Restaurant kitchens with little floor space ask us for a countertop electric pasta cooker that runs several orders at once.
We plan to build 2,000 a year and need a design for series production.

1. It cooks three batches together, one large and two small, and each lifts out alone. Drained batches weigh up to 3 kg (large) and 1.5 kg (small). Baskets are at least 150 mm deep, and dry spaghetti 1.7 mm thick must not fall through.
2. A small batch can be left to drip over the tank, unheld, while the others cook.
3. The tank holds at least 25 L to the brim. The usual fill of 18 L goes from 15 °C to boiling within 45 minutes.
4. It runs from a 230 V, 16 A socket with a CEE 7/7 plug. The cord withstands the 100 N pull of IEC 60335-1.
5. The cook can set any temperature from 40 °C to a steady boil, and can see whether the unit is on and whether it is heating.
6. If it boils dry, heating stops by itself and stays off until somebody resets it from outside.
7. It stands in salted water all day and boils over often. No spill may reach the wiring.
8. The 18 L drain by gravity within 10 minutes, into a bucket below the counter's front edge. Food scraps must not block the drain. One hand opens it with no more than 2 N m.
9. Grips are held with bare hands and stay at least 60 mm above the tank's rim.
10. The casing is at most 450 mm wide, and the unit at most 560 mm wide over everything. It fits a counter 800 mm deep. The tank's rim is no higher than 360 mm, so that cooks can see in.
11. One person carries it empty: 17 kg at most, with cord and baskets.
12. A fitter can reach all the wiring with hand tools.

# The design

**Three baskets in one narrow tank**

The casing's width decides the layout. A large basket 280 mm wide and two small ones of 128 mm, set side by side, need 536 mm before any rim or wall, and I have 450 mm. So the large basket lies across the rear and the small ones stand in front. The tank's mouth becomes 300 x 500 mm and the casing 400 mm wide. At 210 mm deep the tank holds about 30.4 L.

Between front and rear baskets a loose folded support hooks over both rims of the tank. Its two upturned lips are about 93 mm apart, and a 128 mm basket stands across them to drip. The handle pulls an empty small basket's centre of mass forward, but by my estimate it stays about 18 mm inside the front lip.

I considered a folded and welded tank. It would put seams into the corners, where salt collects and brushes don't reach. At 2,000 a year a press tool is reasonable, so I draw the tank from 0.91 mm 316 sheet in two draws with an anneal between them. Drawing asks for generous radii (42 mm in the corners, 25 mm at the floor), walls that open upward by 1 degree, and holes pierced afterwards.

**Heat, and what happens when the water is gone**

Heating 18 L by 85 K takes 18 x 4,186 x 85 = 6.4 MJ. In 45 minutes that is 2,370 W with no losses at all, so a 2.4 kW element would fail as soon as the tank lost more than 30 W. I take 3,200 W, which draws 13.9 A and needs 33.4 minutes without losses.

Heaters clamped under the floor would leave the tank smooth inside, but they would also warm the space that holds the wiring. A tubular element in the water gives it all its heat. I buy one with four legs and two M14 glands through the floor. A welded rest carries its legs.

The thermostat is a bought capillary type, 30 to 110 °C. At its top setting the water never reaches the switching point, so it boils without a pause. Its bulb lies in a notch of the element rest, under a finger bent over it, where a cleaning brush can't lift it.

A second capillary control, set at 140 °C with a manual reset, guards against boiling dry. Its bulb is tied on top of the element, so falling water uncovers it first, with roughly 4.5 L still on the floor. A bare element of 0.38 kg gains about 3,200 / (0.38 x 750) = 11 K a second, so the bulb has to sit on the metal. The reset button comes out through the rear panel under a cap.

A two-pole switch disconnects both conductors. A green lamp shows that the unit is on, an amber one that the element is heating.

**Getting 18 L out**

A tap straight through the tank's front wall would be simplest. Its hole must clear the 25 mm floor radius, though, so more than 3 L would stay behind. I take the water from the floor instead: a turned outlet, a short pipe forward, and a bought quarter-turn tap whose axis is 21 mm below the floor. With 18 L standing about 126 mm deep, the head falls from 147 to 21 mm. Through the 10.5 mm bore, with a discharge coefficient of 0.5, the mean flow is about 0.05 L/s, or 6 minutes. An 8 mm bore would take just over 10.

The spout's axis hangs 14 mm in front of the casing's posts. With the posts level with the counter's edge, the water falls clear of it.

A punched grid covers element and outlet. It carries the baskets 48 mm above the floor, and its 4 mm round holes hold back any scrap wider than that. The notches along its lower edge are 4 mm wide and high. Flats on the tap's tail sit in a matching hole, so the handle can't turn the tap in the panel.

**Baskets and hands**

The baskets are 0.61 mm perforated 304 with a wire rim, 180 mm deep for the large one and 175 mm for the small ones. Their holes are 1.5 mm at 4 mm pitch, in bottoms and walls alike, and so finer than the spaghetti. A turret punch with a cluster tool makes them in the flat.

Each small basket hangs from one cranked handle at its outer front corner, a hairpin of 5 mm cold-drawn 304. Basket and pasta weigh about 21 N, and the grip's middle is 195 mm from the basket's centre. Two wires give 21 x 195 / 24.5 = 167 MPa. A single wire would see twice that and twist more easily.

The large basket has a handle at each end. Half of 40 N on a 61 mm lever gives 20 x 61 / 12.3 = 99 MPa in its single wire. The grips are bakelite, moulded on the wires.

**Keeping boil-over out**

The tank's rim stands 11 mm above the deck, and its skirt is welded to the deck all round. The deck's own 40 mm skirt laps 37 mm over the rear panel. Air enters through slots in the bottom and leaves through louvres at the rear, hooded and open downward. Between the front panel and each control with a knob lies a 1 mm silicone gasket, whose 5.5 mm bore grips the 6 mm shaft.

The casing is 304: 0.76 mm for sides and front, 0.91 mm for deck, rear and bottom. Most of it is laser cut and folded, while the rear panel is punched for its louvres. Knobs are moulded in PA6-GF30, and a die-cut black film backs the controls. The thermostat's ticks and numerals are sunk in its dial; the white paint that is to fill them isn't in the model yet. A slot in the film above each knob lets the steel show as a bright mark.

**Order of assembly**

Sides, front, rear and deck are welded first. The union nut goes on the drain pipe, then pipe, outlet and element rest are welded to the tank. The tank is lowered into the deck and welded, and the whole is passivated. Film and tap follow, then the union is tightened. The element goes in from above. The two capillary controls go in whole from below, bulbs first. Thermostat and switch each bring their gasket along on the shaft. Switch, lamps, knobs, cord and wiring come next, and the bottom panel closes the unit with four screws and the feet. Grid, support and baskets are put in last.

**Check against the brief**

1. Batches: met for depth, lifting and spaghetti. The baskets are 175 and 180 mm deep, each lifts straight out, and the handles' wires see 167 and 99 MPa, where even annealed 304 yields only at about 205. The welds at a small basket's corner are to be tested, where two wires 10 mm apart take 21 x 86 / 10 = 180 N each. A dry stick 1.7 mm thick, pushed end-on, would slip through a 2 mm hole, so the walls have the bottom's 1.5 mm holes.
2. Dripping: met for a small basket on the support; the balance of an empty one is to be tried.
3. Capacity: met, 30.4 L. Heating time: 33.4 minutes plus losses, to be tested. The limit leaves room for a mean loss of about 800 W.
4. Supply: met, 13.9 A. Cord pull: to be tested at the gland. The earth core is left longest, so a slipping cord pulls it last.
5. Lamps: met. Temperature: met. The bought thermostat covers the range. Bare ticks wouldn't tell which is 40 °C, so 40, 60, 80 and 100 stand beside theirs, and the cook reads them against the mark in the film. Turned to its stop, the knob sets a steady boil. To suit the ticks, the thermostat must be ordered with its first 90 degrees as the off zone.
6. Boiling dry: provided for; the trip is to be tested.
7. Spills: sealed or lapped as above except at the lamps and the tap, to be tested. Salt water that got in along a knob's shaft could reach live tabs, so a gasket closes each shaft hole. The lamps and the tap have none at the panel, and each needs one before release. Tank, outlet and pipe are 316. Grid, support and baskets are 304, and I rely on their being taken out and rinsed. The buyer has yet to confirm that kitchens will do so; if not, they must be 316 too.
8. Draining: about 6 minutes with a clear bore, to be tested. Slots 36 mm long would let through thin, flat scraps that can cover the 10.5 mm bore, so the grid has round holes. A strip 4 mm wide that slips through these or the notches covers 4 x 10.5 = 42 of the bore's 87 mm². Stuck there, it would stretch the draining to 6 x 87 / 45 = 11.6 minutes, which misses the 10. So the holes must shrink to 2.5 mm, at a closer pitch, and the notches to 2 mm in width and height. A strip then covers at most 2.5 x 10.5 = 26 mm², and draining takes 6 x 87 / 61 = 8.6 minutes; clogging is to be tested too. The tap opens in 90 degrees, but its torque must be confirmed by its maker. The floor is flat, so a film of water remains to be wiped.
9. Grips: met for height, 74 mm above the rim at the lowest. The small baskets' grips lie outside the tank's mouth. The large basket's stand over its side edges, nearer the steam. Grip temperature is to be tested.
10. Size: met. The casing is 400 mm wide, and the unit about 505 mm over the small baskets' handles. It is about 700 mm deep from handles to cord gland, which leaves 100 mm for the cord's bend. The rim is at 326 mm.
11. Mass: an estimated 16.6 kg with the wiring, to be weighed. A bottom of 1.21 mm would add 0.40 x 0.63 x 0.3 x 7.9 = 0.6 kg and take the unit past 17, so it is 0.91 mm thick. The estimate is still too near 17 to stand without the scales, and the thin bottom is to be tried on its feet with the tank full.
12. Access: met. The bottom comes off with four screws and four feet.

Three trade-offs remain. At 18 L only about 78 mm of water stands in the baskets, so long pasta wants a higher fill and more time. With 1.5 mm holes in the walls too, the baskets' perforated fields are only 11 % open, which slows draining. And the large basket can slide about 90 mm between support and rear wall.

**Salt water behind the knobs**

The changes and tests above hold up the release, those for spills first, since the shaft gaskets guard against a shock.

design.py (build123d, millimetres) builds the pieces and their assembly, and ends with product, the parts list, where each made piece names the folder of its shop programs. Part 1 of 2:

FILE: design.py
"""Countertop electric pasta cooker: 230 V, 3200 W, one tank, three baskets, drain tap."""

from math import cos, radians, sin, sqrt

from build123d import *
from build123d.topology.shape_core import SkipClean


# Sheet
THIN, THICK, BASE, MESH = 0.76, 0.91, 0.91, 0.61  # sides and front; deck, rear, tank and inserts; the bottom, which carries the feet; baskets
BEND_R = 1  # inside radius on the brake

# Casing: y = 0 is the face of the posts
WIDTH, DEPTH, HEIGHT = 400, 650, 315
OVERHANG, SKIRT, NOSE_R = 13, 40, 7  # the deck's front edge
POST, RECESS = 30, 16
POST_RETURN, SIDE_FLANGE, FLANGE = 20, 28, 20
RAIL_Z, SLOPE_Z = (39, 246), (49, 231)  # the front's steps: at the posts' face, and in the recess
FOOT_H, FOOT_X, FOOT_Y = 10, 186, (40, 580)
SCREW_Y, SCREW_IN = 310, 11  # the bottom's screws: at the sides, and in from front and rear
CLEAR, SCREW_HOLE, FOOT_HOLE = 4.5, 6, 8  # for M4 screws, and the collars of DIN 929 M4 and M6 nuts
VENT, VENT_PITCH, VENTS, VENT_Y = (50, 5), 14, 12, 85  # air comes in through the bottom
LOUVRE, LOUVRE_PITCH, LOUVRES, LOUVRE_Z = (60, 10, 5), (80, 20), (4, 3), 230  # and leaves at the rear, under hoods
BASE_Z = FOOT_H + BASE
BACK_Y = DEPTH - OVERHANG - THICK  # the rear panel's outer face, inside the deck's skirt
REAR_Y = BACK_Y - THICK
SIDE_X, SIDE_H = WIDTH / 2 - THICK, HEIGHT - THICK - BASE_Z
SIDE_Z = BASE_Z + SIDE_H / 2
FRONT_W = WIDTH - 2 * POST
REAR_W, REAR_H, REAR_FLANGE_W = 2 * SIDE_X - 2, SIDE_H - 2, 2 * (SIDE_X - SIDE_FLANGE - 2)

# Controls
CONTROL_Z = 95
TAP_X, THERMOSTAT_X, AMBER_X, GREEN_X, SWITCH_X = -90, 0, 47, 78, 126
OVERLAY, FILM = (338, 123), 0.3
OVERLAY_Z = 112
CONTROL_SCREWS, SHAFT, SHAFT_FLAT, SHAFT_L = 28, 6, 4.6, 23  # M4 screws and 6 mm D shaft of cooker controls
CONTROL_BODY, CONTROL_TABS, TAB = (44, 36, 30), (20, 16), (6.3, 0.8, 9)  # 6.3 push-on tabs
LAMP_D, LAMP_THREAD, LAMP_L = 15, 12, 26
KNOB_D, KNOB_H, KNOB_WALL, KNOB_GAP = 54, 24, 2, 1
DIAL = (25, 6), (15, 11)  # the sloping face that carries the ticks: radius and height
KNOB_BAR = 28, 11
FLAT_L, PLAY = 12, 0.05  # of the shaft's flat, and a side in the knob's socket
JAWS_D, JAWS_BORE, JAWS_Z, JAWS_SLIT = 9.6, 5.92, 1, 1.2  # the knob's slit hub, which grips the shaft
CLIP = 9.3, 5, 0.8  # the C ring round it: free bore, width, thickness; it presses with 180 N in all
SCALE_FROM, SCALE_STEP, SCALE_TICKS = 90, 11.25, 17  # 30 to 110 C in steps of 5 K
SCALE_NUMERALS = 40, 60, 80, 100
DIGIT, DIGIT_PITCH, DIGIT_R = (0.8, 1.45, 0.5), 2.6, 17.4  # half a digit's width and height between its strokes, and their width
STROKES = (0, 1), (1, 0.5), (1, -0.5), (0, -1), (-1, -0.5), (-1, 0.5), (0, 0)  # the middles of a digit's seven strokes
DIGITS = {"0": (0, 1, 2, 3, 4, 5), "1": (1, 2), "4": (1, 2, 5, 6), "6": (0, 2, 3, 4, 5, 6), "8": (0, 1, 2, 3, 4, 5, 6)}
MARK, MARK_UP = (6, 1.5), 32  # the slot in the film above each knob
SWITCH_TURN, THERMOSTAT_TURN = 90, 270
FACE_Y = RECESS - FILM
SHAFT_SEAL = 1  # the gasket between a control and the panel
SHAFT_TIP = SHAFT_L - SHAFT_SEAL - THIN - FILM - KNOB_GAP

# Tank
RIM, RIM_R, RIM_H, RIM_EDGE = (332, 530), 8, 11, 3
MOUTH, MOUTH_R, MOUTH_EDGE = (300, 500), 42, 5
TANK_DEEP, FLOOR_R, TANK_DRAFT = 210, 25, 1
TANK_Y = DEPTH / 2 - OVERHANG
RIM_Z = HEIGHT + RIM_H
FLOOR_Z = RIM_Z - TANK_DEEP
UNDER_Z = FLOOR_Z - THICK

# Heating
SHEATH, LEG_PITCH, ELEMENT_L, ELEMENT_H = 8.5, 40, 340, 25
GLAND, GLAND_AF, GLAND_H, GLAND_NUT_H = 14, 19, 4, 7  # M14 x 1.5
GLAND_L, STUFFING_L = 20, 13  # the threads of the element's glands, and of the capillaries'
SEAL, SEAL_GAP = 1.5, 1.3  # the hard fibre washers, free and under the nut's full torque
BEAD_L = 8  # the element's insulators
ELEMENT_Y, REST_Y = 160, 400
REST, REST_PLAY = (150, 20, 32), 0.3
FINGER, FINGER_R = 2, 2.5  # on the rest, closed over the thermostat's bulb: width and inside radius
CAPILLARY, CAPILLARY_R, BULB_LEAD = 1.5, 10, 32  # a bulb begins BULB_LEAD from its gland
BULB, BULB_AT = (6, 90), (0, 310)  # the thermostat's bulb, and its gland
SENSOR, SENSOR_AT = (4, 70), (-LEG_PITCH / 2, 512)  # the cut-out's bulb, which lies on an inner leg of the element, and its gland
SENSOR_H = ELEMENT_H + (SHEATH + SENSOR[0]) / 2
TIE, TIE_PITCH = (4.6, 0.25), 40
RESET_D, RESET_L = 10, 10  # the cut-out's M10 x 1 bush
CASE_STUD, BOTTOM_STUD, BOND_X = (590, 70), (130, 540), -120
CORD_D, CORD_GLAND, CORD_X, STRIP_X, ENTRY_Z = 9.6, 20, 50, 120, 45  # M20 x 1.5
POLE_PITCH, STRIP_SCREWS = 10, 42
CORE_LOOPS = 30, 30, 55  # of the cord's cores: the earth is left long, so that a slipping cord pulls it last
ELEMENT_ENDS = (-1.5 * LEG_PITCH, ELEMENT_Y), (1.5 * LEG_PITCH, ELEMENT_Y)

# Tap: its origin is where the inlet meets the plug
TAP_D, TAP_TOP, TAP_BELLY, TAP_TIP, TIP_D = 29, 21, -8, -38, 16
NECK_D, TAP_REACH, INLET_D, TAP_TURN = 24, 30, 22, 90
G38, G38_PITCH, TAIL_AF, TAIL_L, PORT = 16.66, 1.337, 15, 40, 10.5  # ISO 228 G3/8, with two flats
PLUG_D, PLUG_FOOT, STEM_D, PLUG_TOP = 18, -9, 10, 40
HUB_D, HUB_H, HANDLE_BAR, HANDLE_H, HANDLE_WAIST, HANDLE_Z = 36, 17, (45, 19), 32, 6, 20
TAP_Y = RECESS - TAP_REACH

# Drain
OUTLET_Y, OUTLET_D, OUTLET_NECK, OUTLET_BORE, OUTLET_H, OUTLET_DEEP = 112, 28, 24, 20, 30, 28
SPIGOT_HOLE, PIPE_D, COLLAR_D, COLLAR_L = 13, 12.9, 14.7, 2  # the collar lies in a G3/8 union nut
UNION_AF, UNION_H, UNION_LIP = 19, 14, 2
PIPE_Y = RECESS + TAIL_L + SEAL_GAP
PIPE_L = OUTLET_Y - 8 - PIPE_Y

# Grid and bridge
GRID, GRID_H = (236, 434), 48
GRID_PERF, GRID_FIELD = (4, 7, 28, 60), (204, 420)  # hole, pitch, columns and rows; the holes are less than half the drain's bore wide
NOTCH_H, NOTCH_PITCH, NOTCHES = 4, 20, (11, 21)
BRIDGE_W, BRIDGE_Y, BRIDGE_DROP, BRIDGE_LIP, BRIDGE_PLAY = 90, 275, 22, 8, 1.2
BRIDGE_HOLE, BRIDGE_PITCH, BRIDGE_HOLES = 10, 64, 4
GRID_Z = FLOOR_Z + GRID_H

# Baskets
SMALL, LARGE = (128, 128, 175, 20, 4), (280, 145, 180, 15, 5)  # width, depth, height, corner radius, rim wire
SMALL_X, SMALL_Y, LARGE_Y = 70, 158, 462
BOTTOM_PERF = WALL_PERF = 1.5, 4  # hole and pitch: finer than dry spaghetti, which may come end-on
PERF_ROWS, PERF_Z, PERF_MARGIN, SEAM = 36, 84, 1.5, 0.2
CLUSTER = 4, 4  # the holes come in groups of so many columns and rows
WIRE, WIRE_R = 5, 8  # cold-drawn
STAY_DROP, STAY_L = 10, (80, 12)
CRANK_W, CRANK_DROP, CRANK_H, CRANK_L = 22, 18, 77, 170
CRANK_RISE, CRANK_OUT = 11.5, 42  # degrees above level, and out from straight ahead
FLAT_GRIP = 32, 128, 13
BOW_START, BOW_FOOT, BOW_NECK, BOW_LEAN = -37, 72, 13, 6
BOW_BENDS = (15, 60, 10), (34, 85, 85), (WIRE_R, 10, 10)  # radius, angle, straight; the last kink keys the grip
GRIP_L, GRIP_D, DOME_H = 84, (17, 27), 5

UP = (Align.CENTER, Align.CENTER, Align.MIN)
DOWN = (Align.CENTER, Align.CENTER, Align.MAX)


def folded(t, *corners, radii=None):
    """Section of a sheet, t thick, along the corners of its middle line."""
    with BuildSketch() as section:
        with BuildLine():
            FilletPolyline(*corners, radius=[r + t / 2 for r in radii or [BEND_R] * (len(corners) - 2)])
        trace(line_width=t)
    return section.sketch


def rod(path, d):
    with BuildPart() as bent:
        with BuildSketch(Plane(path @ 0, z_dir=path % 0)):
            Circle(d / 2)
        sweep(path=path)
    return bent.part


# Casing

def make_deck():
    h, edge = THICK / 2, BEND_R + THICK
    x, y = WIDTH / 2 - h, DEPTH / 2 - h
    with BuildPart() as deck:
        with BuildSketch(Plane.YZ):  # front edge with its return, top and rear skirt
            add(folded(THICK, (OVERHANG - 1 - y, h - SKIRT), (-y, h - SKIRT), (-y, -h), (y, -h), (y, -SKIRT), radii=(BEND_R, NOSE_R, BEND_R)))
        extrude(amount=WIDTH / 2 - edge, both=True)
        with BuildSketch(Plane.XZ.offset(edge - DEPTH / 2)):  # side skirts
            add(folded(THICK, (-x, -SKIRT), (-x, -h), (x, -h), (x, -SKIRT)))
        extrude(amount=DEPTH - edge - NOSE_R - THICK)
        for start in (-WIDTH / 2, SIDE_X):  # their ears close the front corners
            with BuildSketch(Plane.YZ.offset(start)) as ear:
                with Locations((THICK - DEPTH / 2, -SKIRT)):
                    Rectangle(NOSE_R + 1, SKIRT - edge - 1, align=Align.MIN)
                fillet(ear.vertices().group_by(Axis.X)[0].sort_by(Axis.Y)[-1], NOSE_R - 2)
            extrude(amount=THICK)
        with BuildSketch():
            RectangleRounded(MOUTH[0] + 6, MOUTH[1] + 6, MOUTH_R + 3)
        extrude(amount=-THICK, mode=Mode.SUBTRACT)
    return deck.part


def make_side_panel():
    """Alike at top and bottom, so that it serves left and right."""
    h, edge = THIN / 2, BEND_R + THIN
    post, z = POST - THICK - h, SIDE_H / 2 - h
    with BuildPart() as side:
        with BuildSketch():
            add(folded(THIN, (post, POST_RETURN), (post, h), (h, h), (h, REAR_Y - h), (FLANGE, REAR_Y - h)))
        extrude(amount=SIDE_H / 2 - edge, both=True)
        with BuildSketch(Plane.XZ.offset(-edge)):
            add(folded(THIN, (SIDE_FLANGE, -z), (h, -z), (h, z), (SIDE_FLANGE, z)))
        extrude(amount=2 * edge - REAR_Y)
        with Locations(*[(SIDE_X - FOOT_X, y) for y in FOOT_Y]):
            Hole(FOOT_HOLE / 2)
        with Locations((SIDE_X - FOOT_X, SCREW_Y)):
            Hole(SCREW_HOLE / 2)
    return side.part


def control_holes(extra=0):
    with BuildSketch() as holes:
        with Locations((AMBER_X, 0), (GREEN_X, 0)):
            Circle(LAMP_THREAD / 2 + 0.2 + extra)
        with Locations((THERMOSTAT_X, 0), (SWITCH_X, 0)):
            Circle(5 + extra)
            with GridLocations(CONTROL_SCREWS, 0, 2, 1):
                Circle(2.25 + extra)
    return holes.sketch


def tail_section(play=0):
    with BuildSketch() as section:
        Circle(G38 / 2 + play)
        Rectangle(TAIL_AF + 2 * play, 2 * G38, mode=Mode.INTERSECT)
    return section.sketch


def make_front_panel():
    h = THIN / 2
    low, high = h, SIDE_H - h
    rail, slope = [z - BASE_Z for z in RAIL_Z], [z - BASE_Z for z in SLOPE_Z]
    with BuildPart() as front:
        with BuildSketch(Plane.YZ):
            add(folded(THIN, (FLANGE, low), (h, low), (h, rail[0]), (RECESS + h, slope[0]), (RECESS + h, slope[1]), (h, rail[1]), (h, high), (FLANGE, high)))
        extrude(amount=FRONT_W / 2, both=True)
        with BuildSketch(Plane.XZ.offset(-RECESS)):
            with Locations((0, CONTROL_Z - BASE_Z)):
                add(control_holes())
            with Locations((TAP_X, CONTROL_Z - BASE_Z)):
                add(tail_section(0.1))  # its flats keep the tap from turning
        extrude(amount=-THIN, mode=Mode.SUBTRACT)
        with Locations((0, SCREW_IN)):
            Cylinder(SCREW_HOLE / 2, THIN, align=UP, mode=Mode.SUBTRACT)
    return front.part


def make_overlay():
    with BuildPart() as overlay:
        with BuildSketch():
            with Locations((0, OVERLAY_Z - CONTROL_Z)):
                RectangleRounded(*OVERLAY, 1)
            add(control_holes(0.2), mode=Mode.SUBTRACT)
            with Locations((TAP_X, 0)):  # the tap's shoulder bears on the steel
                Circle(INLET_D / 2 + 0.4, mode=Mode.SUBTRACT)
            with Locations((THERMOSTAT_X, MARK_UP), (SWITCH_X, MARK_UP)):  # the steel shows through as the knobs' mark
                SlotOverall(*MARK, rotation=90, mode=Mode.SUBTRACT)
        extrude(amount=FILM)
    return overlay.part


BOTTOM_SCREWS = (-FOOT_X, SCREW_Y), (FOOT_X, SCREW_Y), (0, SCREW_IN), (0, BACK_Y - SCREW_IN)
FEET = [(x, y) for x in (-FOOT_X, FOOT_X) for y in FOOT_Y]
STRIP_HOLES = [(STRIP_X, ENTRY_Z + z / 2) for z in (-STRIP_SCREWS, STRIP_SCREWS)]
REAR_HOLES = (*[(x, z, CLEAR) for x, z in STRIP_HOLES], (CORD_X, ENTRY_Z, CORD_GLAND + 0.2), (SENSOR_AT[0], ENTRY_Z, RESET_D + 0.2))


def louvre():
    """The outside of a hood that is open toward -z."""
    length, width, high = LOUVRE
    with BuildPart() as hood:
        with BuildSketch(Plane.XY.offset(-width / 2)):
            Trapezoid(length, high, 45, align=(Align.CENTER, Align.MIN))
        extrude(amount=width)
        with BuildSketch(Plane.YZ):
            Polygon((0, -width / 2), (high, -width / 2), (0, width / 2), align=None)
        extrude(amount=length, both=True, mode=Mode.INTERSECT)
    return hood.part


def make_rear_panel():
    """Reaches up behind the deck's skirt, which sheds water over it. y = 0 is its outer face"""
    h, edge = THICK / 2, BEND_R + THICK
    hoods = [Pos(at.position.X, 0, LOUVRE_Z + at.position.Y) * louvre() for at in GridLocations(*LOUVRE_PITCH, *LOUVRES)]
    with BuildPart() as rear:
        with BuildSketch(Plane.YZ):  # the flange stiffens it under the cord's anchorage
            add(folded(THICK, (-FLANGE, BASE_Z + h), (-h, BASE_Z + h), (-h, BASE_Z + REAR_H)))
        extrude(amount=REAR_W / 2, both=True)
        with Locations((0, 0, BASE_Z + edge)), GridLocations(REAR_FLANGE_W + 2 * POST, 0, 2, 1):  # room for the sides' flanges
            Box(2 * POST, 3 * FLANGE, FLANGE, align=DOWN, mode=Mode.SUBTRACT)
        with BuildSketch(Plane.XZ):
            for x, z, d in REAR_HOLES:
                with Locations((x, z)):
                    Circle(d / 2)
        extrude(amount=THICK, mode=Mode.SUBTRACT)
        with Locations((0, -SCREW_IN)):
            Hole(SCREW_HOLE / 2)
        add(hoods)
        add([Pos(Y=-THICK) * hood for hood in hoods], mode=Mode.SUBTRACT)
    return rear.part


def make_bottom_panel():  # comes off for service
    with BuildPart() as bottom:
        with BuildSketch():
            with Locations((0, 2)):
                RectangleRounded(REAR_W, BACK_Y - 4, 2, align=(Align.CENTER, Align.MIN))
            with Locations(FEET):
                Circle(FOOT_HOLE / 2, mode=Mode.SUBTRACT)
            with Locations(*BOTTOM_SCREWS):
                Circle(CLEAR / 2, mode=Mode.SUBTRACT)
            with Locations((0, VENT_Y)), GridLocations(VENT_PITCH, 0, VENTS, 1):
                SlotOverall(*VENT, rotation=90, mode=Mode.SUBTRACT)
        extrude(amount=BASE)
    return bottom.part


# Tank and drain

TANK_HOLES = [(x, y - TANK_Y, GLAND + 0.5) for x, y in (*ELEMENT_ENDS, BULB_AT, SENSOR_AT)] + [(TAP_X, OUTLET_Y - TANK_Y, OUTLET_NECK + 0.2)]


def tank_form(under):
    """All that lies beneath the tank's wet face, or beneath a face that far under it. z = 0 is the top of the rim."""
    with BuildPart() as form:
        with BuildSketch(Plane.XY.offset(-under)):
            RectangleRounded(RIM[0] - 2 * under, RIM[1] - 2 * under, RIM_R - under)
        extrude(amount=-TANK_DEEP - 20)
        fillet(form.edges().group_by(Axis.Z)[-1], RIM_EDGE - under)
        with BuildSketch(Plane.XY.offset(-under)):
            RectangleRounded(MOUTH[0] + 2 * under, MOUTH[1] + 2 * under, MOUTH_R + under)
        extrude(amount=-TANK_DEEP, taper=TANK_DRAFT, mode=Mode.SUBTRACT)
        fillet(form.faces().filter_by(Plane.XY).sort_by(Axis.Z)[1].edges(), FLOOR_R + under)
        fillet(form.faces().sort_by(Axis.Z)[-1].inner_wires()[0].edges(), MOUTH_EDGE - under)
    return form.part


def make_tank():
    with BuildPart() as tank:
        add(tank_form(0))
        add(tank_form(THICK), mode=Mode.SUBTRACT)
        with BuildSketch(Plane.XY.offset(-RIM_H)):  # the skirt ends on the deck, and is welded to it all round
            Rectangle(RIM[0] + 10, RIM[1] + 10)
            RectangleRounded(MOUTH[0] + 10, MOUTH[1] + 10, MOUTH_R, mode=Mode.SUBTRACT)
        extrude(amount=-TANK_DEEP - 20, mode=Mode.SUBTRACT)
        for x, y, d in TANK_HOLES:
            with Locations((x, y)):
                Hole(d / 2)
    return tank.part


def make_outlet():
    with BuildPart() as outlet:
        Cylinder(OUTLET_D / 2, OUTLET_H, align=DOWN)
        Cylinder(OUTLET_NECK / 2, THICK, align=UP)
        with Locations((0, 0, THICK)):
            Hole(OUTLET_BORE / 2, OUTLET_DEEP)
        with BuildSketch(Plane.XZ):
            with Locations((0, CONTROL_Z - UNDER_Z)):
                Circle(SPIGOT_HOLE / 2)
        extrude(amount=OUTLET_D, mode=Mode.SUBTRACT)
    return outlet.part


def make_drain_pipe():
    with BuildPart() as pipe:
        Cylinder(COLLAR_D / 2, COLLAR_L, align=DOWN)
        Cylinder(PIPE_D / 2, PIPE_L, align=DOWN)
        Hole(PORT / 2)
    return pipe.part


# Inside the tank

def rest_finger():
    """Rises beside the bulb's notch, and is bent over the bulb once that lies in it."""
    r, h = BULB[0] / 2, FINGER / 2
    x, z = r + REST_PLAY + h, ELEMENT_H + r + h
    return folded(FINGER, (x, ELEMENT_H + REST_PLAY), (x, z), (h - r, z), radii=[FINGER_R])


def element_rest(finger):
    length, foot, height = REST
    h = THICK / 2
    with BuildPart() as rest:
        with BuildSketch(Plane.YZ):
            add(folded(THICK, (foot, h), (0, h), (0, height)))
        extrude(amount=length / 2, both=True)
        with BuildSketch(Plane.XZ):  # notches in which the element's four legs and the bulb lie, and room for the finger
            with Locations((0, ELEMENT_H + REST_PLAY + height / 2)):
                with GridLocations(LEG_PITCH, 0, 4, 1):
                    SlotCenterToCenter(height, SHEATH + 2 * REST_PLAY, rotation=90)
                SlotCenterToCenter(height, BULB[0] + 2 * REST_PLAY, rotation=90)
                Rectangle(BULB[0] / 2 + REST_PLAY + 2 * FINGER, height, align=(Align.MIN, Align.CENTER))
        extrude(amount=THICK, both=True, mode=Mode.SUBTRACT)
        with BuildSketch(Plane.XZ):
            add(finger)
        extrude(amount=h, both=True)
    return rest.part


def make_element_rest():
    return element_rest(rest_finger())


def make_grid():
    """Stands on the floor all round, over element and outlet, and so strains what goes to the drain"""
    h, edge = THICK / 2, BEND_R + THICK
    field = Pos(Z=-THICK) * perforated(Rectangle(*GRID_FIELD), *GRID_PERF, t=THICK)
    with BuildPart() as grid:
        for plane, (across, along) in ((Plane.XZ, GRID), (Plane.YZ, GRID[::-1])):
            x = across / 2 - h
            with BuildSketch(plane):
                add(folded(THICK, (-x, -GRID_H), (-x, -h), (x, -h), (x, -GRID_H)))
            extrude(amount=along / 2 - edge, both=True)
        for plane, notches in zip((Plane.XZ, Plane.YZ), NOTCHES):
            with BuildSketch(plane):
                with Locations((0, -GRID_H)), GridLocations(NOTCH_PITCH, 0, notches, 1):
                    SlotOverall(2 * NOTCH_H, GRID_PERF[0], rotation=90)
            extrude(amount=GRID[1], both=True, mode=Mode.SUBTRACT)
        with BuildSketch():
            Rectangle(*GRID_FIELD)
        extrude(amount=-THICK, mode=Mode.SUBTRACT)
        with SkipClean():
            add(field, clean=False)
    return grid.part

def make_bridge():
    """Lies loose between the baskets, hooked over both rims; a basket stands on its two lips to drip."""
    h, edge = THICK / 2, BEND_R + THICK
    out, drop, z = RIM[0] / 2 + BRIDGE_PLAY, MOUTH[0] / 2 - BRIDGE_PLAY - h, h - BRIDGE_DROP
    left = [(-out, h - BRIDGE_LIP), (-out, h), (-drop, h), (-drop, z)]
    y = BRIDGE_W / 2 + edge - h
    with BuildPart() as bridge:
        with BuildSketch(Plane.XZ):
            add(folded(THICK, *left, *[(-u, v) for u, v in reversed(left)]))
        extrude(amount=BRIDGE_W / 2, both=True)
        with BuildSketch(Plane.YZ):
            add(folded(THICK, (-y, z + BRIDGE_LIP), (-y, z), (y, z), (y, z + BRIDGE_LIP)))
        extrude(amount=drop + h - edge, both=True)
        with GridLocations(BRIDGE_PITCH, 0, BRIDGE_HOLES, 1):
            Hole(BRIDGE_HOLE / 2)
    return bridge.part


# Baskets

def perf_count(length, pitch):
    """How many holes fit along a length, in whole groups."""
    return int((length - 2 * PERF_MARGIN) / pitch / CLUSTER[0]) * CLUSTER[0]


def perforated(outline, d, p, columns, rows, middle=0, t=MESH):
    """A sheet with a staggered field of holes."""
    holes = [Wire.make_circle(d / 2, Plane(((i + j % 2 / 2 - columns / 2 + 0.25) * p, middle + (j - rows / 2 + 0.5) * p))) for i in range(columns) for j in range(rows)]
    return Solid.extrude(Face(outline.wire(), holes), (0, 0, t))


def wall_panel(length, height):
    with BuildSketch() as outline:
        Rectangle(length, height, align=(Align.CENTER, Align.MIN))
    return perforated(outline.sketch, *WALL_PERF, perf_count(length, WALL_PERF[1]), PERF_ROWS, PERF_Z)


def basket_wall(width, depth, height, r, _):
    """One strip, with its seam in the middle of the left end."""
    half = depth / 2 - r - SEAM / 2
    long, short, by_seam = (wall_panel(length, height) for length in (width - 2 * r, depth - 2 * r, half))
    with BuildPart() as wall:
        with BuildSketch():  # the four corners
            RectangleRounded(width, depth, r)
            RectangleRounded(width - 2 * MESH, depth - 2 * MESH, r - MESH, mode=Mode.SUBTRACT)
            Rectangle(width - 2 * r, depth, mode=Mode.SUBTRACT)
            Rectangle(width, depth - 2 * r, mode=Mode.SUBTRACT)
        extrude(amount=height)
        with SkipClean():
            add([Rot(Z=turn) * Pos(x, y) * Rot(X=90) * panel for panel, turn, x, y in (
                (long, 0, 0, depth / 2), (long, 180, 0, depth / 2), (short, -90, 0, width / 2), (by_seam, 90, (half + SEAM) / 2, width / 2), (by_seam, 90, -(half + SEAM) / 2, width / 2))], clean=False)
    return wall.part


def bottom_field(width, depth):
    return [perf_count(length - 8, BOTTOM_PERF[1]) for length in (width, depth)]

def basket_bottom(width, depth, _, r, __):
    return perforated(RectangleRounded(width - 2 * MESH, depth - 2 * MESH, r - MESH), *BOTTOM_PERF, *bottom_field(width, depth))


def rim_path(width, depth, _, r, d):
    x, y = (width + d) / 2, (depth + d) / 2
    return Wire(FilletPolyline((SEAM / 2, y), (x, y), (x, -y), (-x, -y), (-x, y), (-SEAM / 2, y), radius=r + d / 2).edges())


def stay_path():
    r = SMALL[3] + SMALL[4] / 2
    return Wire(FilletPolyline((-STAY_L[0], -r), (r, -r), (r, STAY_L[1]), radius=r).edges())


def crank_path():
    """A hairpin: two legs rise, lean over along y, and meet in the grip."""
    x, way = CRANK_W / 2, Vector(0, cos(radians(CRANK_RISE)), sin(radians(CRANK_RISE)))
    knee = Vector(0, 0, CRANK_H)
    tip = knee + way * (CRANK_L - x)
    with BuildLine() as path:
        FilletPolyline((-x, 0, 0), knee - (x, 0, 0), tip - (x, 0, 0), radius=WIRE_R)
        ThreePointArc(tip - (x, 0, 0), tip + way * x, tip + (x, 0, 0))
        FilletPolyline(tip + (x, 0, 0), knee + (x, 0, 0), (x, 0, 0), radius=WIRE_R)
    return path.wire()


def bow_path():
    """Lies along the rim, then rises and sweeps forward into the grip."""
    with BuildLine() as path:
        straight = Line((0, 0), (BOW_FOOT, 0))
        for r, angle, length in BOW_BENDS:
            arc = JernArc(straight @ 1, straight % 1, r, angle)
            straight = PolarLine(arc @ 1, length, direction=arc % 1)
    return Plane.YZ * path.wire()


def make_small_wall():
    return basket_wall(*SMALL)


def make_large_wall():
    return basket_wall(*LARGE)


def make_small_bottom():
    return basket_bottom(*SMALL)


def make_large_bottom():
    return basket_bottom(*LARGE)


def make_small_rim():
    return rod(rim_path(*SMALL), SMALL[4])


def make_large_rim():
    return rod(rim_path(*LARGE), LARGE[4])


def make_stay():
    return rod(stay_path(), SMALL[4])


def make_cranked_handle():
    return rod(crank_path(), WIRE)


def make_bow_handle():
    return rod(bow_path(), WIRE)


neck = bow_path().order_edges()[4]
ON_BOW = Plane(neck @ 0 + (neck % 0) * BOW_NECK, x_dir=(1, 0, 0), z_dir=neck % 0).location
ON_CRANK = Pos(Z=CRANK_H) * Rot(X=CRANK_RISE) * Pos(Y=CRANK_L + 5 - FLAT_GRIP[1] / 2)


def make_flat_grip():
    width, length, thick = FLAT_GRIP
    with BuildPart() as grip:
        with BuildSketch() as plan:
            Rectangle(width, length)
            fillet(plan.vertices().group_by(Axis.Y)[-1], 12)
        extrude(amount=thick / 2, both=True, taper=3)
        fillet(grip.faces().filter_by(Plane.XY).edges().filter_by(lambda e: e.center().Y > 1 - length / 2), 4)
        add(ON_CRANK.inverse() * make_cranked_handle(), mode=Mode.SUBTRACT)
    return grip.part


def make_round_grip():
    small, big = [d / 2 for d in GRIP_D]
    with BuildPart() as grip:
        with BuildSketch(Plane.XZ):
            with BuildLine():
                TangentArc((0, GRIP_L + DOME_H), (big, GRIP_L), tangent=(1, 0))
                flank = Line((big, GRIP_L), (big - 1, GRIP_L / 2))
                TangentArc(flank @ 1, (small, 2), tangent=flank % 1)
                Polyline((small, 2), (0, -1), (0, GRIP_L + DOME_H))
            make_face()
        revolve(axis=Axis.Z)
        fillet(grip.edges().filter_by(GeomType.CIRCLE).filter_by(lambda e: e.is_closed and e.radius in (small, big)), 1.5)
        add(ON_BOW.inverse() * make_bow_handle(), mode=Mode.SUBTRACT)
    return grip.part


# Knobs

def digits(text):
    """Numerals drawn in straight strokes."""
    x, y, w = DIGIT
    with BuildSketch() as sketch:
        for k, digit in enumerate(text):
            for n in DIGITS[digit]:
                u, v = STROKES[n]
                with Locations(((k - (len(text) - 1) / 2) * DIGIT_PITCH + u * x, v * y)):
                    Rectangle(w if u else 2 * x + w, y + w if u else w)
    return sketch.sketch


def knob(ticks, numerals=()):
    """ticks: (degrees clockwise from the top, length); numerals: (degrees, text)."""
    (r0, z0), (r1, z1) = DIAL
    w, slope = KNOB_WALL, (z1 - z0) / (r0 - r1)
    with BuildPart() as dial:
        with BuildSketch(Plane.XY.offset(z1 - 1)):
            SlotOverall(*KNOB_BAR, rotation=90)
        extrude(amount=KNOB_H - z1 + 1, taper=3)
        fillet(dial.edges().group_by(Axis.Z)[-1], 1.5)
        with BuildSketch(Plane.XZ):
            Polygon((r0 - w + 0.5, 0), (KNOB_D / 2, 0), (KNOB_D / 2 - 0.2, w), (r0 + 0.3, w), (r0, z0), (r1, z1), (0, z1), (0, z1 - w), (r1 - 0.5, z1 - w), (r0 - w, z0 - 1.2), align=None)
        revolve(axis=Axis.Z)
        with Locations((0, 0, z1 - w)), GridLocations(0, 17, 1, 2):  # core the bar out
            Cone(3.3, 2.7, KNOB_H - z1, align=UP, mode=Mode.SUBTRACT)
        with BuildSketch(Plane.XY.offset(SHAFT_TIP)):  # a 6 mm D shaft bottoms here, and is driven by its flat
            Circle(SHAFT / 2 + PLAY)
            with Locations((0, SHAFT_FLAT - SHAFT / 2 + PLAY)):
                Rectangle(SHAFT, SHAFT, align=(Align.CENTER, Align.MIN), mode=Mode.SUBTRACT)
        extrude(amount=-FLAT_L - 1, taper=-0.5, mode=Mode.SUBTRACT)
        with BuildPart():  # four jaws, whose tips spring off the core pin
            with BuildSketch(Plane.XZ):
                inner, outer, root = JAWS_BORE / 2, JAWS_D / 2, z1 - w
                Polygon((inner + 0.4, JAWS_Z), (outer - 0.4, JAWS_Z), (outer - 0.05, JAWS_Z + 0.6), (outer + 0.05, root), (inner + 0.2, root), (inner, JAWS_Z + 3.5), (inner, JAWS_Z + 0.6), align=None)
            revolve(axis=Axis.Z)
            with BuildSketch(Plane.XY.offset(root)):
                with PolarLocations(0, 2, 45, 180):
                    Rectangle(2 * JAWS_D, JAWS_SLIT)
            extrude(amount=-root, taper=-1, mode=Mode.SUBTRACT)
        for angle, length in ticks:
            with BuildSketch(Plane.YZ.rotated((0, 0, -angle))):
                r, z = r0 - 1, z0 + slope - 0.4
                Polygon((r, z), (r, z1), (r - length, z1), (r - length, z + slope * length), align=None)
            extrude(amount=0.4, both=True, mode=Mode.SUBTRACT)
        for angle, text in numerals:  # sunk straight down, so that the mould opens
            at = Rot(Z=-angle) * Plane((0, DIGIT_R, z0 + slope * (r0 - DIGIT_R) - 0.4), x_dir=(1, 0, 0), z_dir=(0, slope, 1)).location
            add([Solid.extrude(face, (0, 0, 0.8)) for face in (at * digits(text)).faces()], mode=Mode.SUBTRACT)
    return dial.part


def make_thermostat_knob():
    """Turned clockwise for more heat, so its numerals run the other way round."""
    return knob([(0, 6)] + [(SCALE_FROM + k * SCALE_STEP, 2.5 if k % 2 else 4.5) for k in range(SCALE_TICKS)],
                [(-SCALE_FROM - (t - 30) / 5 * SCALE_STEP, str(t)) for t in SCALE_NUMERALS])


def make_switch_knob():
    return knob([(0, 6), (-SWITCH_TURN, 6)])



def make_tap_body():
    with BuildPart() as body:
        with BuildSketch(Plane.XZ):
            with BuildLine():
                Polyline((TIP_D / 2, TAP_TIP), (0, TAP_TIP), (0, TAP_TOP), (NECK_D / 2, TAP_TOP))
                Spline((NECK_D / 2, TAP_TOP), (TAP_D / 2, TAP_BELLY), tangents=((0, -1), (0, -1)))
                TangentArc((TAP_D / 2, TAP_BELLY), (TIP_D / 2, TAP_TIP), tangent=(0, -1))
            make_face()
        revolve(axis=Axis.Z)
        with BuildSketch(Plane.XZ):
            Circle(INLET_D / 2)
        extrude(amount=-TAP_REACH)
        fillet(body.edges().filter_by(GeomType.BSPLINE).filter_by(lambda e: e.center().Y > 1), 2)
        with BuildSketch(Plane.XZ.offset(-TAP_REACH)):
            add(tail_section())
        extrude(amount=-TAIL_L)
        with Locations((0, 0, TAP_TOP)):
            CounterBoreHole(PORT / 2, PLUG_D / 2, TAP_TOP - PLUG_FOOT)
        with BuildSketch(Plane.XZ):
            Circle(PORT / 2)
        extrude(amount=-TAP_REACH - TAIL_L, mode=Mode.SUBTRACT)
    return body.part


def make_tap_plug():
    """Drawn shut: a quarter turn to the left brings its port to the inlet. Its seals and stops are left off"""
    with BuildPart() as plug:
        with Locations((0, 0, PLUG_FOOT)):
            Cylinder(PLUG_D / 2 - 0.02, TAP_TOP - PLUG_FOOT, align=UP)
            Cylinder(STEM_D / 2, PLUG_TOP - PLUG_FOOT, align=UP)
        with Locations((0, 0, PORT / 2 + 1)):
            Cylinder(PORT / 2, PLUG_D, align=DOWN, mode=Mode.SUBTRACT)
        with BuildSketch(Plane.YZ):
            Circle(PORT / 2)
        extrude(amount=PLUG_D, mode=Mode.SUBTRACT)
    return plug.part


def make_tap_handle():
    with BuildPart() as handle:
        with BuildSketch():
            RectangleRounded(HUB_D - 5, HANDLE_BAR[1] - 1, 6)
        with BuildSketch(Plane.XY.offset(HANDLE_WAIST)) as bar:
            RectangleRounded(*HANDLE_BAR, 6)
        loft()
        extrude(bar.sketch, HANDLE_H - HANDLE_WAIST, taper=1.5)
        fillet(handle.edges().group_by(Axis.Z)[-1], 2.5)
        with Locations((0, 0, HANDLE_WAIST)):
            Cone(HUB_D / 2, HUB_D / 2 - 0.4, HUB_H - HANDLE_WAIST, align=UP)
            Cone(HUB_D / 2 - 0.4, HUB_D / 2, HANDLE_WAIST, align=DOWN)
        Cylinder(NECK_D / 2 + 1, TAP_TOP + 1 - HANDLE_Z, align=UP, mode=Mode.SUBTRACT)
        Cylinder(STEM_D / 2, PLUG_TOP - HANDLE_Z, align=UP, mode=Mode.SUBTRACT)
    return handle.part


def make_union_nut():
    """z = 0 is where its lip bears on the collar."""
    with BuildPart() as nut:
        with Locations((0, 0, -UNION_LIP)):
            add(make_nut(SPIGOT_HOLE + 0.2, UNION_AF, UNION_H))
        Cylinder(G38 / 2, UNION_H, align=UP, mode=Mode.SUBTRACT)
    return nut.part


def control_body(rows):
    """z = 0 lies behind the panel."""
    with BuildPart() as body:
        Box(*CONTROL_BODY, align=DOWN)
        fillet(body.edges().filter_by(Axis.Z), 3)
        with Locations((0, 0, -CONTROL_BODY[2])), GridLocations(*CONTROL_TABS, 2, rows):
            Box(*TAB, align=DOWN)
    return body.part


def control(rows):
    """The fixed part of a cooker control."""
    with BuildPart() as body:
        add(control_body(rows))
        Hole(SHAFT / 2 + 0.05, 6)
        with GridLocations(CONTROL_SCREWS, 0, 2, 1):
            Hole(2, 7)
    return body.part


def make_thermostat():
    return control(1)


def make_switch():
    return control(2)


def make_shaft_seal():
    """Lies between a control's face and the panel. Its bore is drawn stretched over the shaft"""
    with BuildPart() as seal:
        with BuildSketch():
            RectangleRounded(*CONTROL_BODY[:2], 3)
            Circle(SHAFT / 2, mode=Mode.SUBTRACT)
            with GridLocations(CONTROL_SCREWS, 0, 2, 1):
                Circle(CLEAR / 2, mode=Mode.SUBTRACT)
        extrude(amount=SHAFT_SEAL)
    return seal.part


def make_cut_out():
    """Its bush and reset button stand out through the rear panel."""
    with BuildPart() as cut_out:
        add(control_body(1))
        Cylinder(RESET_D / 2, RESET_L, align=UP)
        Cylinder(2, RESET_L + 4, align=UP)
    return cut_out.part


def make_cut_out_cap():
    with BuildPart() as cap:
        Cylinder(RESET_D / 2 + 2, RESET_L + 4, align=UP)
        fillet(cap.edges().group_by(Axis.Z)[-1], 2)
        Cylinder(RESET_D / 2, RESET_L + 2, align=UP, mode=Mode.SUBTRACT)
    return cap.part


def make_spindle():
    with BuildPart() as spindle:
        with Locations((0, 0, -5.9)):
            Cylinder(SHAFT / 2, SHAFT_L + 5.9, align=UP)
        with Locations((0, SHAFT_FLAT, SHAFT_L - FLAT_L)):
            Box(SHAFT, SHAFT, FLAT_L, align=UP, mode=Mode.SUBTRACT)
    return spindle.part


def make_knob_spring():
    """Drawn free, in the knob's frame."""
    bore, width, t = CLIP
    with BuildPart() as clip:
        with BuildSketch(Plane.XY.offset(JAWS_Z + 0.6)):
            Circle(bore / 2 + t)
            Circle(bore / 2, mode=Mode.SUBTRACT)
            Rectangle(bore, t, align=(Align.MIN, Align.CENTER), mode=Mode.SUBTRACT)
        extrude(amount=width)
    return clip.part


def make_lamp():
    with BuildPart() as lamp:
        Cylinder(LAMP_D / 2, 2.5, align=UP)
        fillet(lamp.edges().group_by(Axis.Z)[-1], 1.5)
        Cylinder(LAMP_THREAD / 2, LAMP_L, align=DOWN)
        with Locations((0, 0, -LAMP_L)), GridLocations(6, 0, 2, 1):
            Box(*TAB, rotation=(0, 0, 90), align=DOWN)
    return lamp.part


def gland(bore, length):
    """Its hexagon stands on the seal; z = 0 is the face of the tank's floor."""
    with BuildPart() as bush:
        with BuildSketch(Plane.XY.offset(SEAL_GAP)):
            RegularPolygon(GLAND_AF / 2, 6, major_radius=False)
        extrude(amount=GLAND_H)
        with Locations((0, 0, SEAL_GAP)):
            Cylinder(GLAND / 2, length, align=DOWN)
        Hole(bore / 2)
    return bush.part


def make_element():
    """Four legs over the floor, with cold ends that turn down through it."""
    p, z, far, near = LEG_PITCH, ELEMENT_H, ELEMENT_L - LEG_PITCH / 2, 1.5 * LEG_PITCH
    with BuildLine() as path:
        FilletPolyline((-1.5 * p, 0, SEAL_GAP - GLAND_L), (-1.5 * p, 0, z), (-1.5 * p, far, z), radius=16)
        TangentArc((-1.5 * p, far, z), (-p / 2, far, z), tangent=(0, 1, 0))
        Line((-p / 2, far, z), (-p / 2, near, z))
        TangentArc((-p / 2, near, z), (0, near - p / 2, z), tangent=(0, -1, 0))
        mirror(about=Plane.YZ)
    return rod(path.wire(), SHEATH)


def make_element_glands():
    with BuildPart() as glands:
        with GridLocations(3 * LEG_PITCH, 0, 2, 1):
            add(gland(SHEATH, GLAND_L))
    return glands.part


def make_element_insulators():
    with BuildPart() as beads:
        with Locations((0, 0, SEAL_GAP - GLAND_L)), GridLocations(3 * LEG_PITCH, 0, 2, 1):
            Cylinder(3.75, BEAD_L, align=DOWN)
    return beads.part


def make_element_tabs():
    with BuildPart() as tabs:
        with Locations((0, 0, SEAL_GAP - GLAND_L - BEAD_L)), GridLocations(3 * LEG_PITCH, 0, 2, 1):
            Box(*TAB, align=DOWN)
    return tabs.part


def make_stuffing_gland():
    """Rides on a capillary, and goes in from the dry side; its small nut packs the tube."""
    with BuildPart() as bush:
        add(gland(CAPILLARY, STUFFING_L))
        with Locations((0, 0, SEAL_GAP + GLAND_H)):
            add(make_nut(CAPILLARY, 10, 6))
    return bush.part


def make_bulb(d, length):
    with BuildPart() as bulb:
        Cylinder(d / 2, length, align=UP)
        fillet(bulb.edges().group_by(Axis.Z)[-1], d / 4)
    return bulb.part


def make_capillary(start, gland_y, high, lead):
    """From the control's back, under the tank, up through the gland to the bulb. The spare length, which is coiled, is left off"""
    z = FLOOR_Z + high
    with BuildLine(Plane.YZ) as path:
        FilletPolyline(start, (gland_y, start[1]), (gland_y, z), (gland_y + lead, z), radius=CAPILLARY_R)
    return rod(path.wire(), CAPILLARY)


def make_bulb_tie():
    """Drawn tight round the sheath and the cut-out's bulb."""
    with BuildPart() as tie:
        with BuildSketch():
            Circle(SHEATH / 2)
            with Locations((0, SENSOR_H - ELEMENT_H)):
                Circle(SENSOR[0] / 2)
            inside = make_hull()
            offset(amount=TIE[1])
            add(inside, mode=Mode.SUBTRACT)
        extrude(amount=TIE[0] / 2, both=True)
    return tie.part


def make_earth_tag():
    with BuildPart() as tag:
        with BuildSketch():
            Circle(11)
            Rectangle(11 + TAB[2], TAB[0], align=(Align.MIN, Align.CENTER))
            Circle(GLAND / 2 + 0.15, mode=Mode.SUBTRACT)
        extrude(amount=TAB[1])
    return tag.part


def make_terminal_block():
    with BuildPart() as block:
        with BuildSketch():
            SlotCenterToCenter(STRIP_SCREWS, 10, rotation=90)
        extrude(amount=3)
        with GridLocations(0, STRIP_SCREWS, 1, 2):
            Hole(2.25)
        with GridLocations(0, POLE_PITCH, 1, 3):
            Box(20, POLE_PITCH - 1, 14, align=UP)
            with Locations((0, 0, 7)):
                Cylinder(1.6, 20, rotation=(0, 90, 0), mode=Mode.SUBTRACT)
    return block.part


def make_cord_gland():
    with BuildPart() as gland:
        with BuildSketch():
            RegularPolygon(12.5, 6, major_radius=False)
        extrude(amount=17)
        Cylinder(12, 27, align=UP)
        fillet(gland.edges().group_by(Axis.Z)[-1], 5)
        Cylinder(CORD_GLAND / 2, 8, align=DOWN)
        Hole(CORD_D / 2)
    return gland.part


def make_mains_plug():
    """CEE 7/7."""
    with BuildPart() as plug:
        Cylinder(18.4, 17.5, align=UP)
        with Locations((0, 0, 17.5)):
            Cone(19.75, 8, 22, align=UP)
            Cylinder(6, 44, align=UP)
        with GridLocations(19, 0, 2, 1):
            Cylinder(2.4, 19, align=DOWN)
    return plug.part


def make_ring_terminal():
    with BuildPart() as terminal:
        with BuildSketch():
            Circle(4.25)
            Rectangle(9, 3.4, align=(Align.MIN, Align.CENTER))
            Circle(2.15, mode=Mode.SUBTRACT)
        extrude(amount=0.8)
        with BuildSketch(Plane.YZ.offset(8)):
            with Locations((0, 2)):
                Circle(2.4)
        extrude(amount=10)
    return terminal.part


def make_weld_stud(d, length):
    with BuildPart() as stud:
        Cylinder((d + 1.5) / 2, 1, align=UP)
        Cylinder(d / 2, length, align=UP)
    return stud.part


def make_weld_nut(d, flats, high, hole):
    with BuildPart() as nut:
        add(make_nut(d, flats, high))
        Cylinder(hole / 2 - 0.05, 0.6, align=DOWN)
        Hole(d / 2)
    return nut.part


def make_foot():
    with BuildPart() as foot:
        Cone(8.4, 10, FOOT_H, align=DOWN)
        fillet(foot.edges().group_by(Axis.Z)[0], 1.2)
        Cylinder(3, 15, align=UP)
    return foot.part


def make_screw(d, length, head, high):
    with BuildPart() as screw:
        Cylinder(head / 2, high, align=UP)
        fillet(screw.edges().group_by(Axis.Z)[-1], high / 2)
        with Locations((0, 0, high)), PolarLocations(0, 2, angular_range=180):
            Box(d, d / 5, high, mode=Mode.SUBTRACT)
        Cylinder(d / 2, length, align=DOWN)
    return screw.part


def make_nut(d, flats, high):
    with BuildPart() as nut:
        with BuildSketch():
            RegularPolygon(flats / 2, 6, major_radius=False)
            Circle(d / 2, mode=Mode.SUBTRACT)
        extrude(amount=high)
    return nut.part


def make_washer(bore, outside, thick):
    with BuildPart() as washer:
        Cylinder(outside / 2, thick, align=UP)
        Hole(bore / 2)
    return washer.part


# Places

def front(x, y, z=CONTROL_Z):
    """A piece whose z points out of the front."""
    return Pos(x, y, z) * Rot(X=90)


def back(x, y, z):
    return Pos(x, y, z) * Rot(X=-90)


def below(x, y, z):
    return Pos(x, y, z) * Rot(Y=180)


def names(piece, *numbers):
    return [f"{piece}-{n}" for n in numbers]


def thread(male, d, pitch, start, end):
    return {"male": male, "d": d, "pitch": pitch, "from": start, "to": end}


def lead(colour, *stops, d=3):
    """A wire through (point, direction) pairs."""
    return {"d": d, "finish": colour, "through": [["casing", list(at), list(way)] for at, way in stops]}


if __name__ == "__main__":
    BEHIND_Y = RECESS + THIN
    CONTROL_Y = BEHIND_Y + SHAFT_SEAL
    PLUG_AT = 230, 1000, 19.75
    tap = Pos(TAP_X, TAP_Y, CONTROL_Z)
    large = Pos(0, LARGE_Y, GRID_Z)

    smalls = [Pos(-SMALL_X, SMALL_Y, GRID_Z), Pos(SMALL_X, SMALL_Y, GRID_Z) * Rot(Z=180)]
    corner, small_rim_z, large_rim_z = SMALL[0] / 2 - SMALL[3], SMALL[2] - 1, LARGE[2] - 1
    corners = [Pos(way * (SMALL_X + corner), SMALL_Y - corner, GRID_Z + small_rim_z) for way in (-1, 1)]
    reach = sqrt((SMALL[3] + SMALL[4] + WIRE / 2) ** 2 - (CRANK_W / 2) ** 2)
    cranks = [at * Rot(Z=turn) * Pos(0, reach, -CRANK_DROP) for at, turn in zip(corners, (180 - CRANK_OUT, 180 + CRANK_OUT))]
    bows = [large * Pos(way * (LARGE[0] + WIRE) / 2, BOW_START, large_rim_z + WIRE) * Rot(Y=way * BOW_LEAN) for way in (-1, 1)]
    case_stud = Pos(SIDE_X - THIN, *CASE_STUD) * Rot(Y=-90)
    bottom_stud = Pos(*BOTTOM_STUD, BASE_Z)
    bond_stud = back(BOND_X, BACK_Y, ENTRY_Z)  # for the kitchen's bonding wire
    studs = bottom_stud, case_stud, bond_stud
    rings = [bottom_stud * Pos(Z=1)] + [case_stud * Pos(Z=1 + 0.8 * k) * Rot(Z=90 + 90 * k) for k in range(3)]
    earths = [at * Pos(Z=1 + 0.8 * count) for at, count in zip(studs, (1, 3, 0))]
    ends, stuffings = [[below(x, y, UNDER_Z) for x, y in places] for places in (ELEMENT_ENDS, (BULB_AT, SENSOR_AT))]
    RESET_X, SENSOR_Y = SENSOR_AT[0], SENSOR_AT[1] - BULB_LEAD
    stat_back, cut_out_back = (CONTROL_Y + CONTROL_BODY[2], CONTROL_Z - 12), (REAR_Y - CONTROL_BODY[2], ENTRY_Z + 12)

    side, spindle, lamp, ring, foot = make_side_panel(), make_spindle(), make_lamp(), make_ring_terminal(), make_foot()
    small_wall, small_bottom, small_rim, stay = make_small_wall(), make_small_bottom(), make_small_rim(), make_stay()
    crank, flat_grip, bow_handle, round_grip = make_cranked_handle(), make_flat_grip(), make_bow_handle(), make_round_grip()
    panel_screw, control_screw, block_screw = [make_screw(4, length, 8, 3.1) for length in (8, 8, 10)]
    weld_nut, small_weld_nut = make_weld_nut(6, 11, 5, FOOT_HOLE), make_weld_nut(4, 9, 3.5, SCREW_HOLE)
    m4_nut, lamp_nut, gland_nut = make_nut(4, 7, 3.2), make_nut(LAMP_THREAD, 14, 2), make_nut(GLAND, 21, GLAND_NUT_H)
    m4_stud, m4_washer, gland_seal = make_weld_stud(4, 12), make_washer(4.3, 8, 0.5), make_washer(GLAND, 20, SEAL)
    knob_spring, stuffing_gland, tie, shaft_seal = make_knob_spring(), make_stuffing_gland(), make_bulb_tie(), make_shaft_seal()

    assembly = Compound(children=[
        Pos(-SIDE_X, 0, SIDE_Z) * side,  # Side panel-1
        Pos(SIDE_X, 0, SIDE_Z) * Rot(Y=180) * side,  # Side panel-2
        Pos(Z=BASE_Z) * make_front_panel(),  # Front panel-1
        Pos(0, TANK_Y, HEIGHT) * make_deck(),  # Deck-1
        Pos(Y=BACK_Y) * make_rear_panel(),  # Rear panel-1
        Pos(Z=FOOT_H) * make_bottom_panel(),  # Bottom panel-1
        *[below(x, y, FOOT_H) * panel_screw for x, y in BOTTOM_SCREWS],  # Panel screw
        *[Pos(x, y, BASE_Z + t) * small_weld_nut for (x, y), t in zip(BOTTOM_SCREWS, (THIN, THIN, THIN, THICK))],  # Small weld nut
        *[Pos(x, y, BASE_Z + THIN) * weld_nut for x, y in FEET],  # Weld nut
        *[Pos(x, y, FOOT_H) * foot for x, y in FEET],  # Foot
        front(0, RECESS) * make_overlay(),  # Overlay-1

        front(THERMOSTAT_X, CONTROL_Y) * make_thermostat(),  # Thermostat-1
        front(THERMOSTAT_X, CONTROL_Y) * spindle,  # Thermostat spindle-1
        front(THERMOSTAT_X, FACE_Y - KNOB_GAP) * make_thermostat_knob(),  # Thermostat knob-1
        front(SWITCH_X, CONTROL_Y) * make_switch(),  # Switch-1
        front(SWITCH_X, CONTROL_Y) * spindle,  # Switch spindle-1
        *[front(x, CONTROL_Y) * shaft_seal for x in (THERMOSTAT_X, SWITCH_X)],  # Shaft seal
        front(SWITCH_X, FACE_Y - KNOB_GAP) * make_switch_knob(),  # Switch knob-1
        *[front(x, FACE_Y - KNOB_GAP) * knob_spring for x in (THERMOSTAT_X, SWITCH_X)],  # Knob spring
        *[front(x + way * CONTROL_SCREWS / 2, FACE_Y) * control_screw for x in (THERMOSTAT_X, SWITCH_X) for way in (-1, 1)],  # Control screw
        front(AMBER_X, FACE_Y) * lamp,  # Amber lamp-1
        front(GREEN_X, FACE_Y) * lamp,  # Green lamp-1
        *[back(x, BEHIND_Y, CONTROL_Z) * lamp_nut for x in (AMBER_X, GREEN_X)],  # Lamp nut
        Pos(0, TANK_Y, RIM_Z) * make_tank(),  # Tank-1
        Pos(TAP_X, OUTLET_Y, UNDER_Z) * make_outlet(),  # Outlet-1
        front(TAP_X, PIPE_Y) * make_drain_pipe(),  # Drain pipe-1
        front(TAP_X, PIPE_Y + COLLAR_L) * make_union_nut(),  # Union nut-1
        front(TAP_X, PIPE_Y) * make_washer(11, 14.5, SEAL),  # Tap seal-1
        tap * make_tap_body(),  # Tap body-1
        tap * make_tap_plug(),  # Tap plug-1
        tap * Pos(Z=HANDLE_Z) * make_tap_handle(),  # Tap handle-1
        back(TAP_X, BEHIND_Y, CONTROL_Z) * make_washer(17, 26, 1.2),  # Tap washer-1
        back(TAP_X, BEHIND_Y + 1.2, CONTROL_Z) * make_nut(G38, 22, 6),  # Tap back nut-1
        Pos(0, REST_Y, FLOOR_Z) * make_element_rest(),  # Element rest-1
        Pos(0, ELEMENT_Y, FLOOR_Z) * make_element(),  # Element-1
        Pos(0, ELEMENT_Y, FLOOR_Z) * make_element_glands(),  # Element glands-1
        Pos(0, ELEMENT_Y, FLOOR_Z) * make_element_insulators(),  # Element insulators-1
        Pos(0, ELEMENT_Y, FLOOR_Z) * make_element_tabs(),  # Element tabs-1
        *[Pos(x, y, FLOOR_Z) * gland_seal for x, y in ELEMENT_ENDS],  # Gland seal
        *[at * gland_nut for at in ends],  # Gland nut
        ends[1] * Pos(Z=GLAND_NUT_H) * Rot(Z=180) * make_earth_tag(),  # Earth tag-1
        *[at * Pos(Z=GLAND_NUT_H + tag) * gland_nut for at, tag in zip(ends, (0, TAB[1]))],  # Gland nut
        back(BULB_AT[0], BULB_AT[1] + BULB_LEAD, FLOOR_Z + ELEMENT_H) * make_bulb(*BULB),  # Thermostat bulb-1
        Pos(X=BULB_AT[0]) * make_capillary(stat_back, BULB_AT[1], ELEMENT_H, BULB_LEAD),  # Thermostat capillary-1
        stuffings[0] * stuffing_gland,  # Thermostat gland-1
        back(RESET_X, REAR_Y, ENTRY_Z) * make_cut_out(),  # Cut-out-1
        back(RESET_X, BACK_Y, ENTRY_Z) * make_nut(RESET_D, 14, 3),  # Cut-out nut-1
        back(RESET_X, BACK_Y + 3, ENTRY_Z) * make_cut_out_cap(),  # Cut-out cap-1
        front(RESET_X, SENSOR_Y, FLOOR_Z + SENSOR_H) * make_bulb(*SENSOR),  # Cut-out bulb-1
        Pos(X=RESET_X) * make_capillary(cut_out_back, SENSOR_AT[1], SENSOR_H, -BULB_LEAD),  # Cut-out capillary-1
        stuffings[1] * stuffing_gland,  # Cut-out gland-1
        *[front(RESET_X, SENSOR_Y - (SENSOR[1] + way * TIE_PITCH) / 2, FLOOR_Z + ELEMENT_H) * tie for way in (-1, 1)],  # Bulb tie
        *[at * gland_seal for at in stuffings],  # Gland seal
        *[Pos(x, y, FLOOR_Z) * gland_nut for x, y in (BULB_AT, SENSOR_AT)],  # Wet gland nut
        *[at * m4_stud for at in studs],  # Weld stud
        *[at * ring for at in rings],  # Earth terminal
        *[at * m4_washer for at in earths],  # Toothed washer
        *[at * Pos(Z=0.5) * m4_nut for at in earths],  # Nut
        *[front(x, REAR_Y - 3, z) * m4_nut for x, z in STRIP_HOLES],  # Nut
        front(STRIP_X, REAR_Y, ENTRY_Z) * make_terminal_block(),  # Terminal block-1
        *[back(x, BACK_Y, z) * block_screw for x, z in STRIP_HOLES],  # Block screw
        back(CORD_X, BACK_Y, ENTRY_Z) * make_cord_gland(),  # Cord gland-1
        front(CORD_X, REAR_Y, ENTRY_Z) * make_nut(CORD_GLAND, 26, 6),  # Cord gland nut-1
        front(*PLUG_AT) * make_mains_plug(),  # Mains plug-1
        Pos(0, TANK_Y, GRID_Z) * make_grid(),  # Grid-1
        Pos(0, BRIDGE_Y, RIM_Z) * make_bridge(),  # Bridge-1
        large * make_large_wall(),  # Large basket wall-1
        large * make_large_bottom(),  # Large basket bottom-1
        large * Pos(Z=large_rim_z) * make_large_rim(),  # Large basket rim-1
        *[at * bow_handle for at in bows],  # Bow handle
        *[at * ON_BOW * round_grip for at in bows],  # Round grip
        *[at * small_wall for at in smalls],  # Small basket wall
        *[at * small_bottom for at in smalls],  # Small basket bottom
        *[at * Pos(Z=small_rim_z) * small_rim for at in smalls],  # Small basket rim
        *[at * Pos(Z=-STAY_DROP) * Rot(Y=turn) * stay for at, turn in zip(corners, (180, 0))],  # Handle stay
        *[at * crank for at in cranks],  # Cranked handle
        *[at * ON_CRANK * flat_grip for at in cranks],  # Flat grip
    ])

    # Plug, gland, block, two-pole switch, thermostat, cut-out, element; the socket's 16 A breaker is the fuse
    # The wires end in push-on receptacles, piggyback where two share a tab, which are left off
    X, Y, Z, NX, NY, NZ = (1, 0, 0), (0, 1, 0), (0, 0, 1), (-1, 0, 0), (0, -1, 0), (0, 0, -1)
    BROWN, BLUE, EARTH = "brown silicone", "blue silicone", "green silicone"
    tab_y, lamp_y = CONTROL_Y + CONTROL_BODY[2] + TAB[2], FACE_Y + LAMP_L + TAB[2]
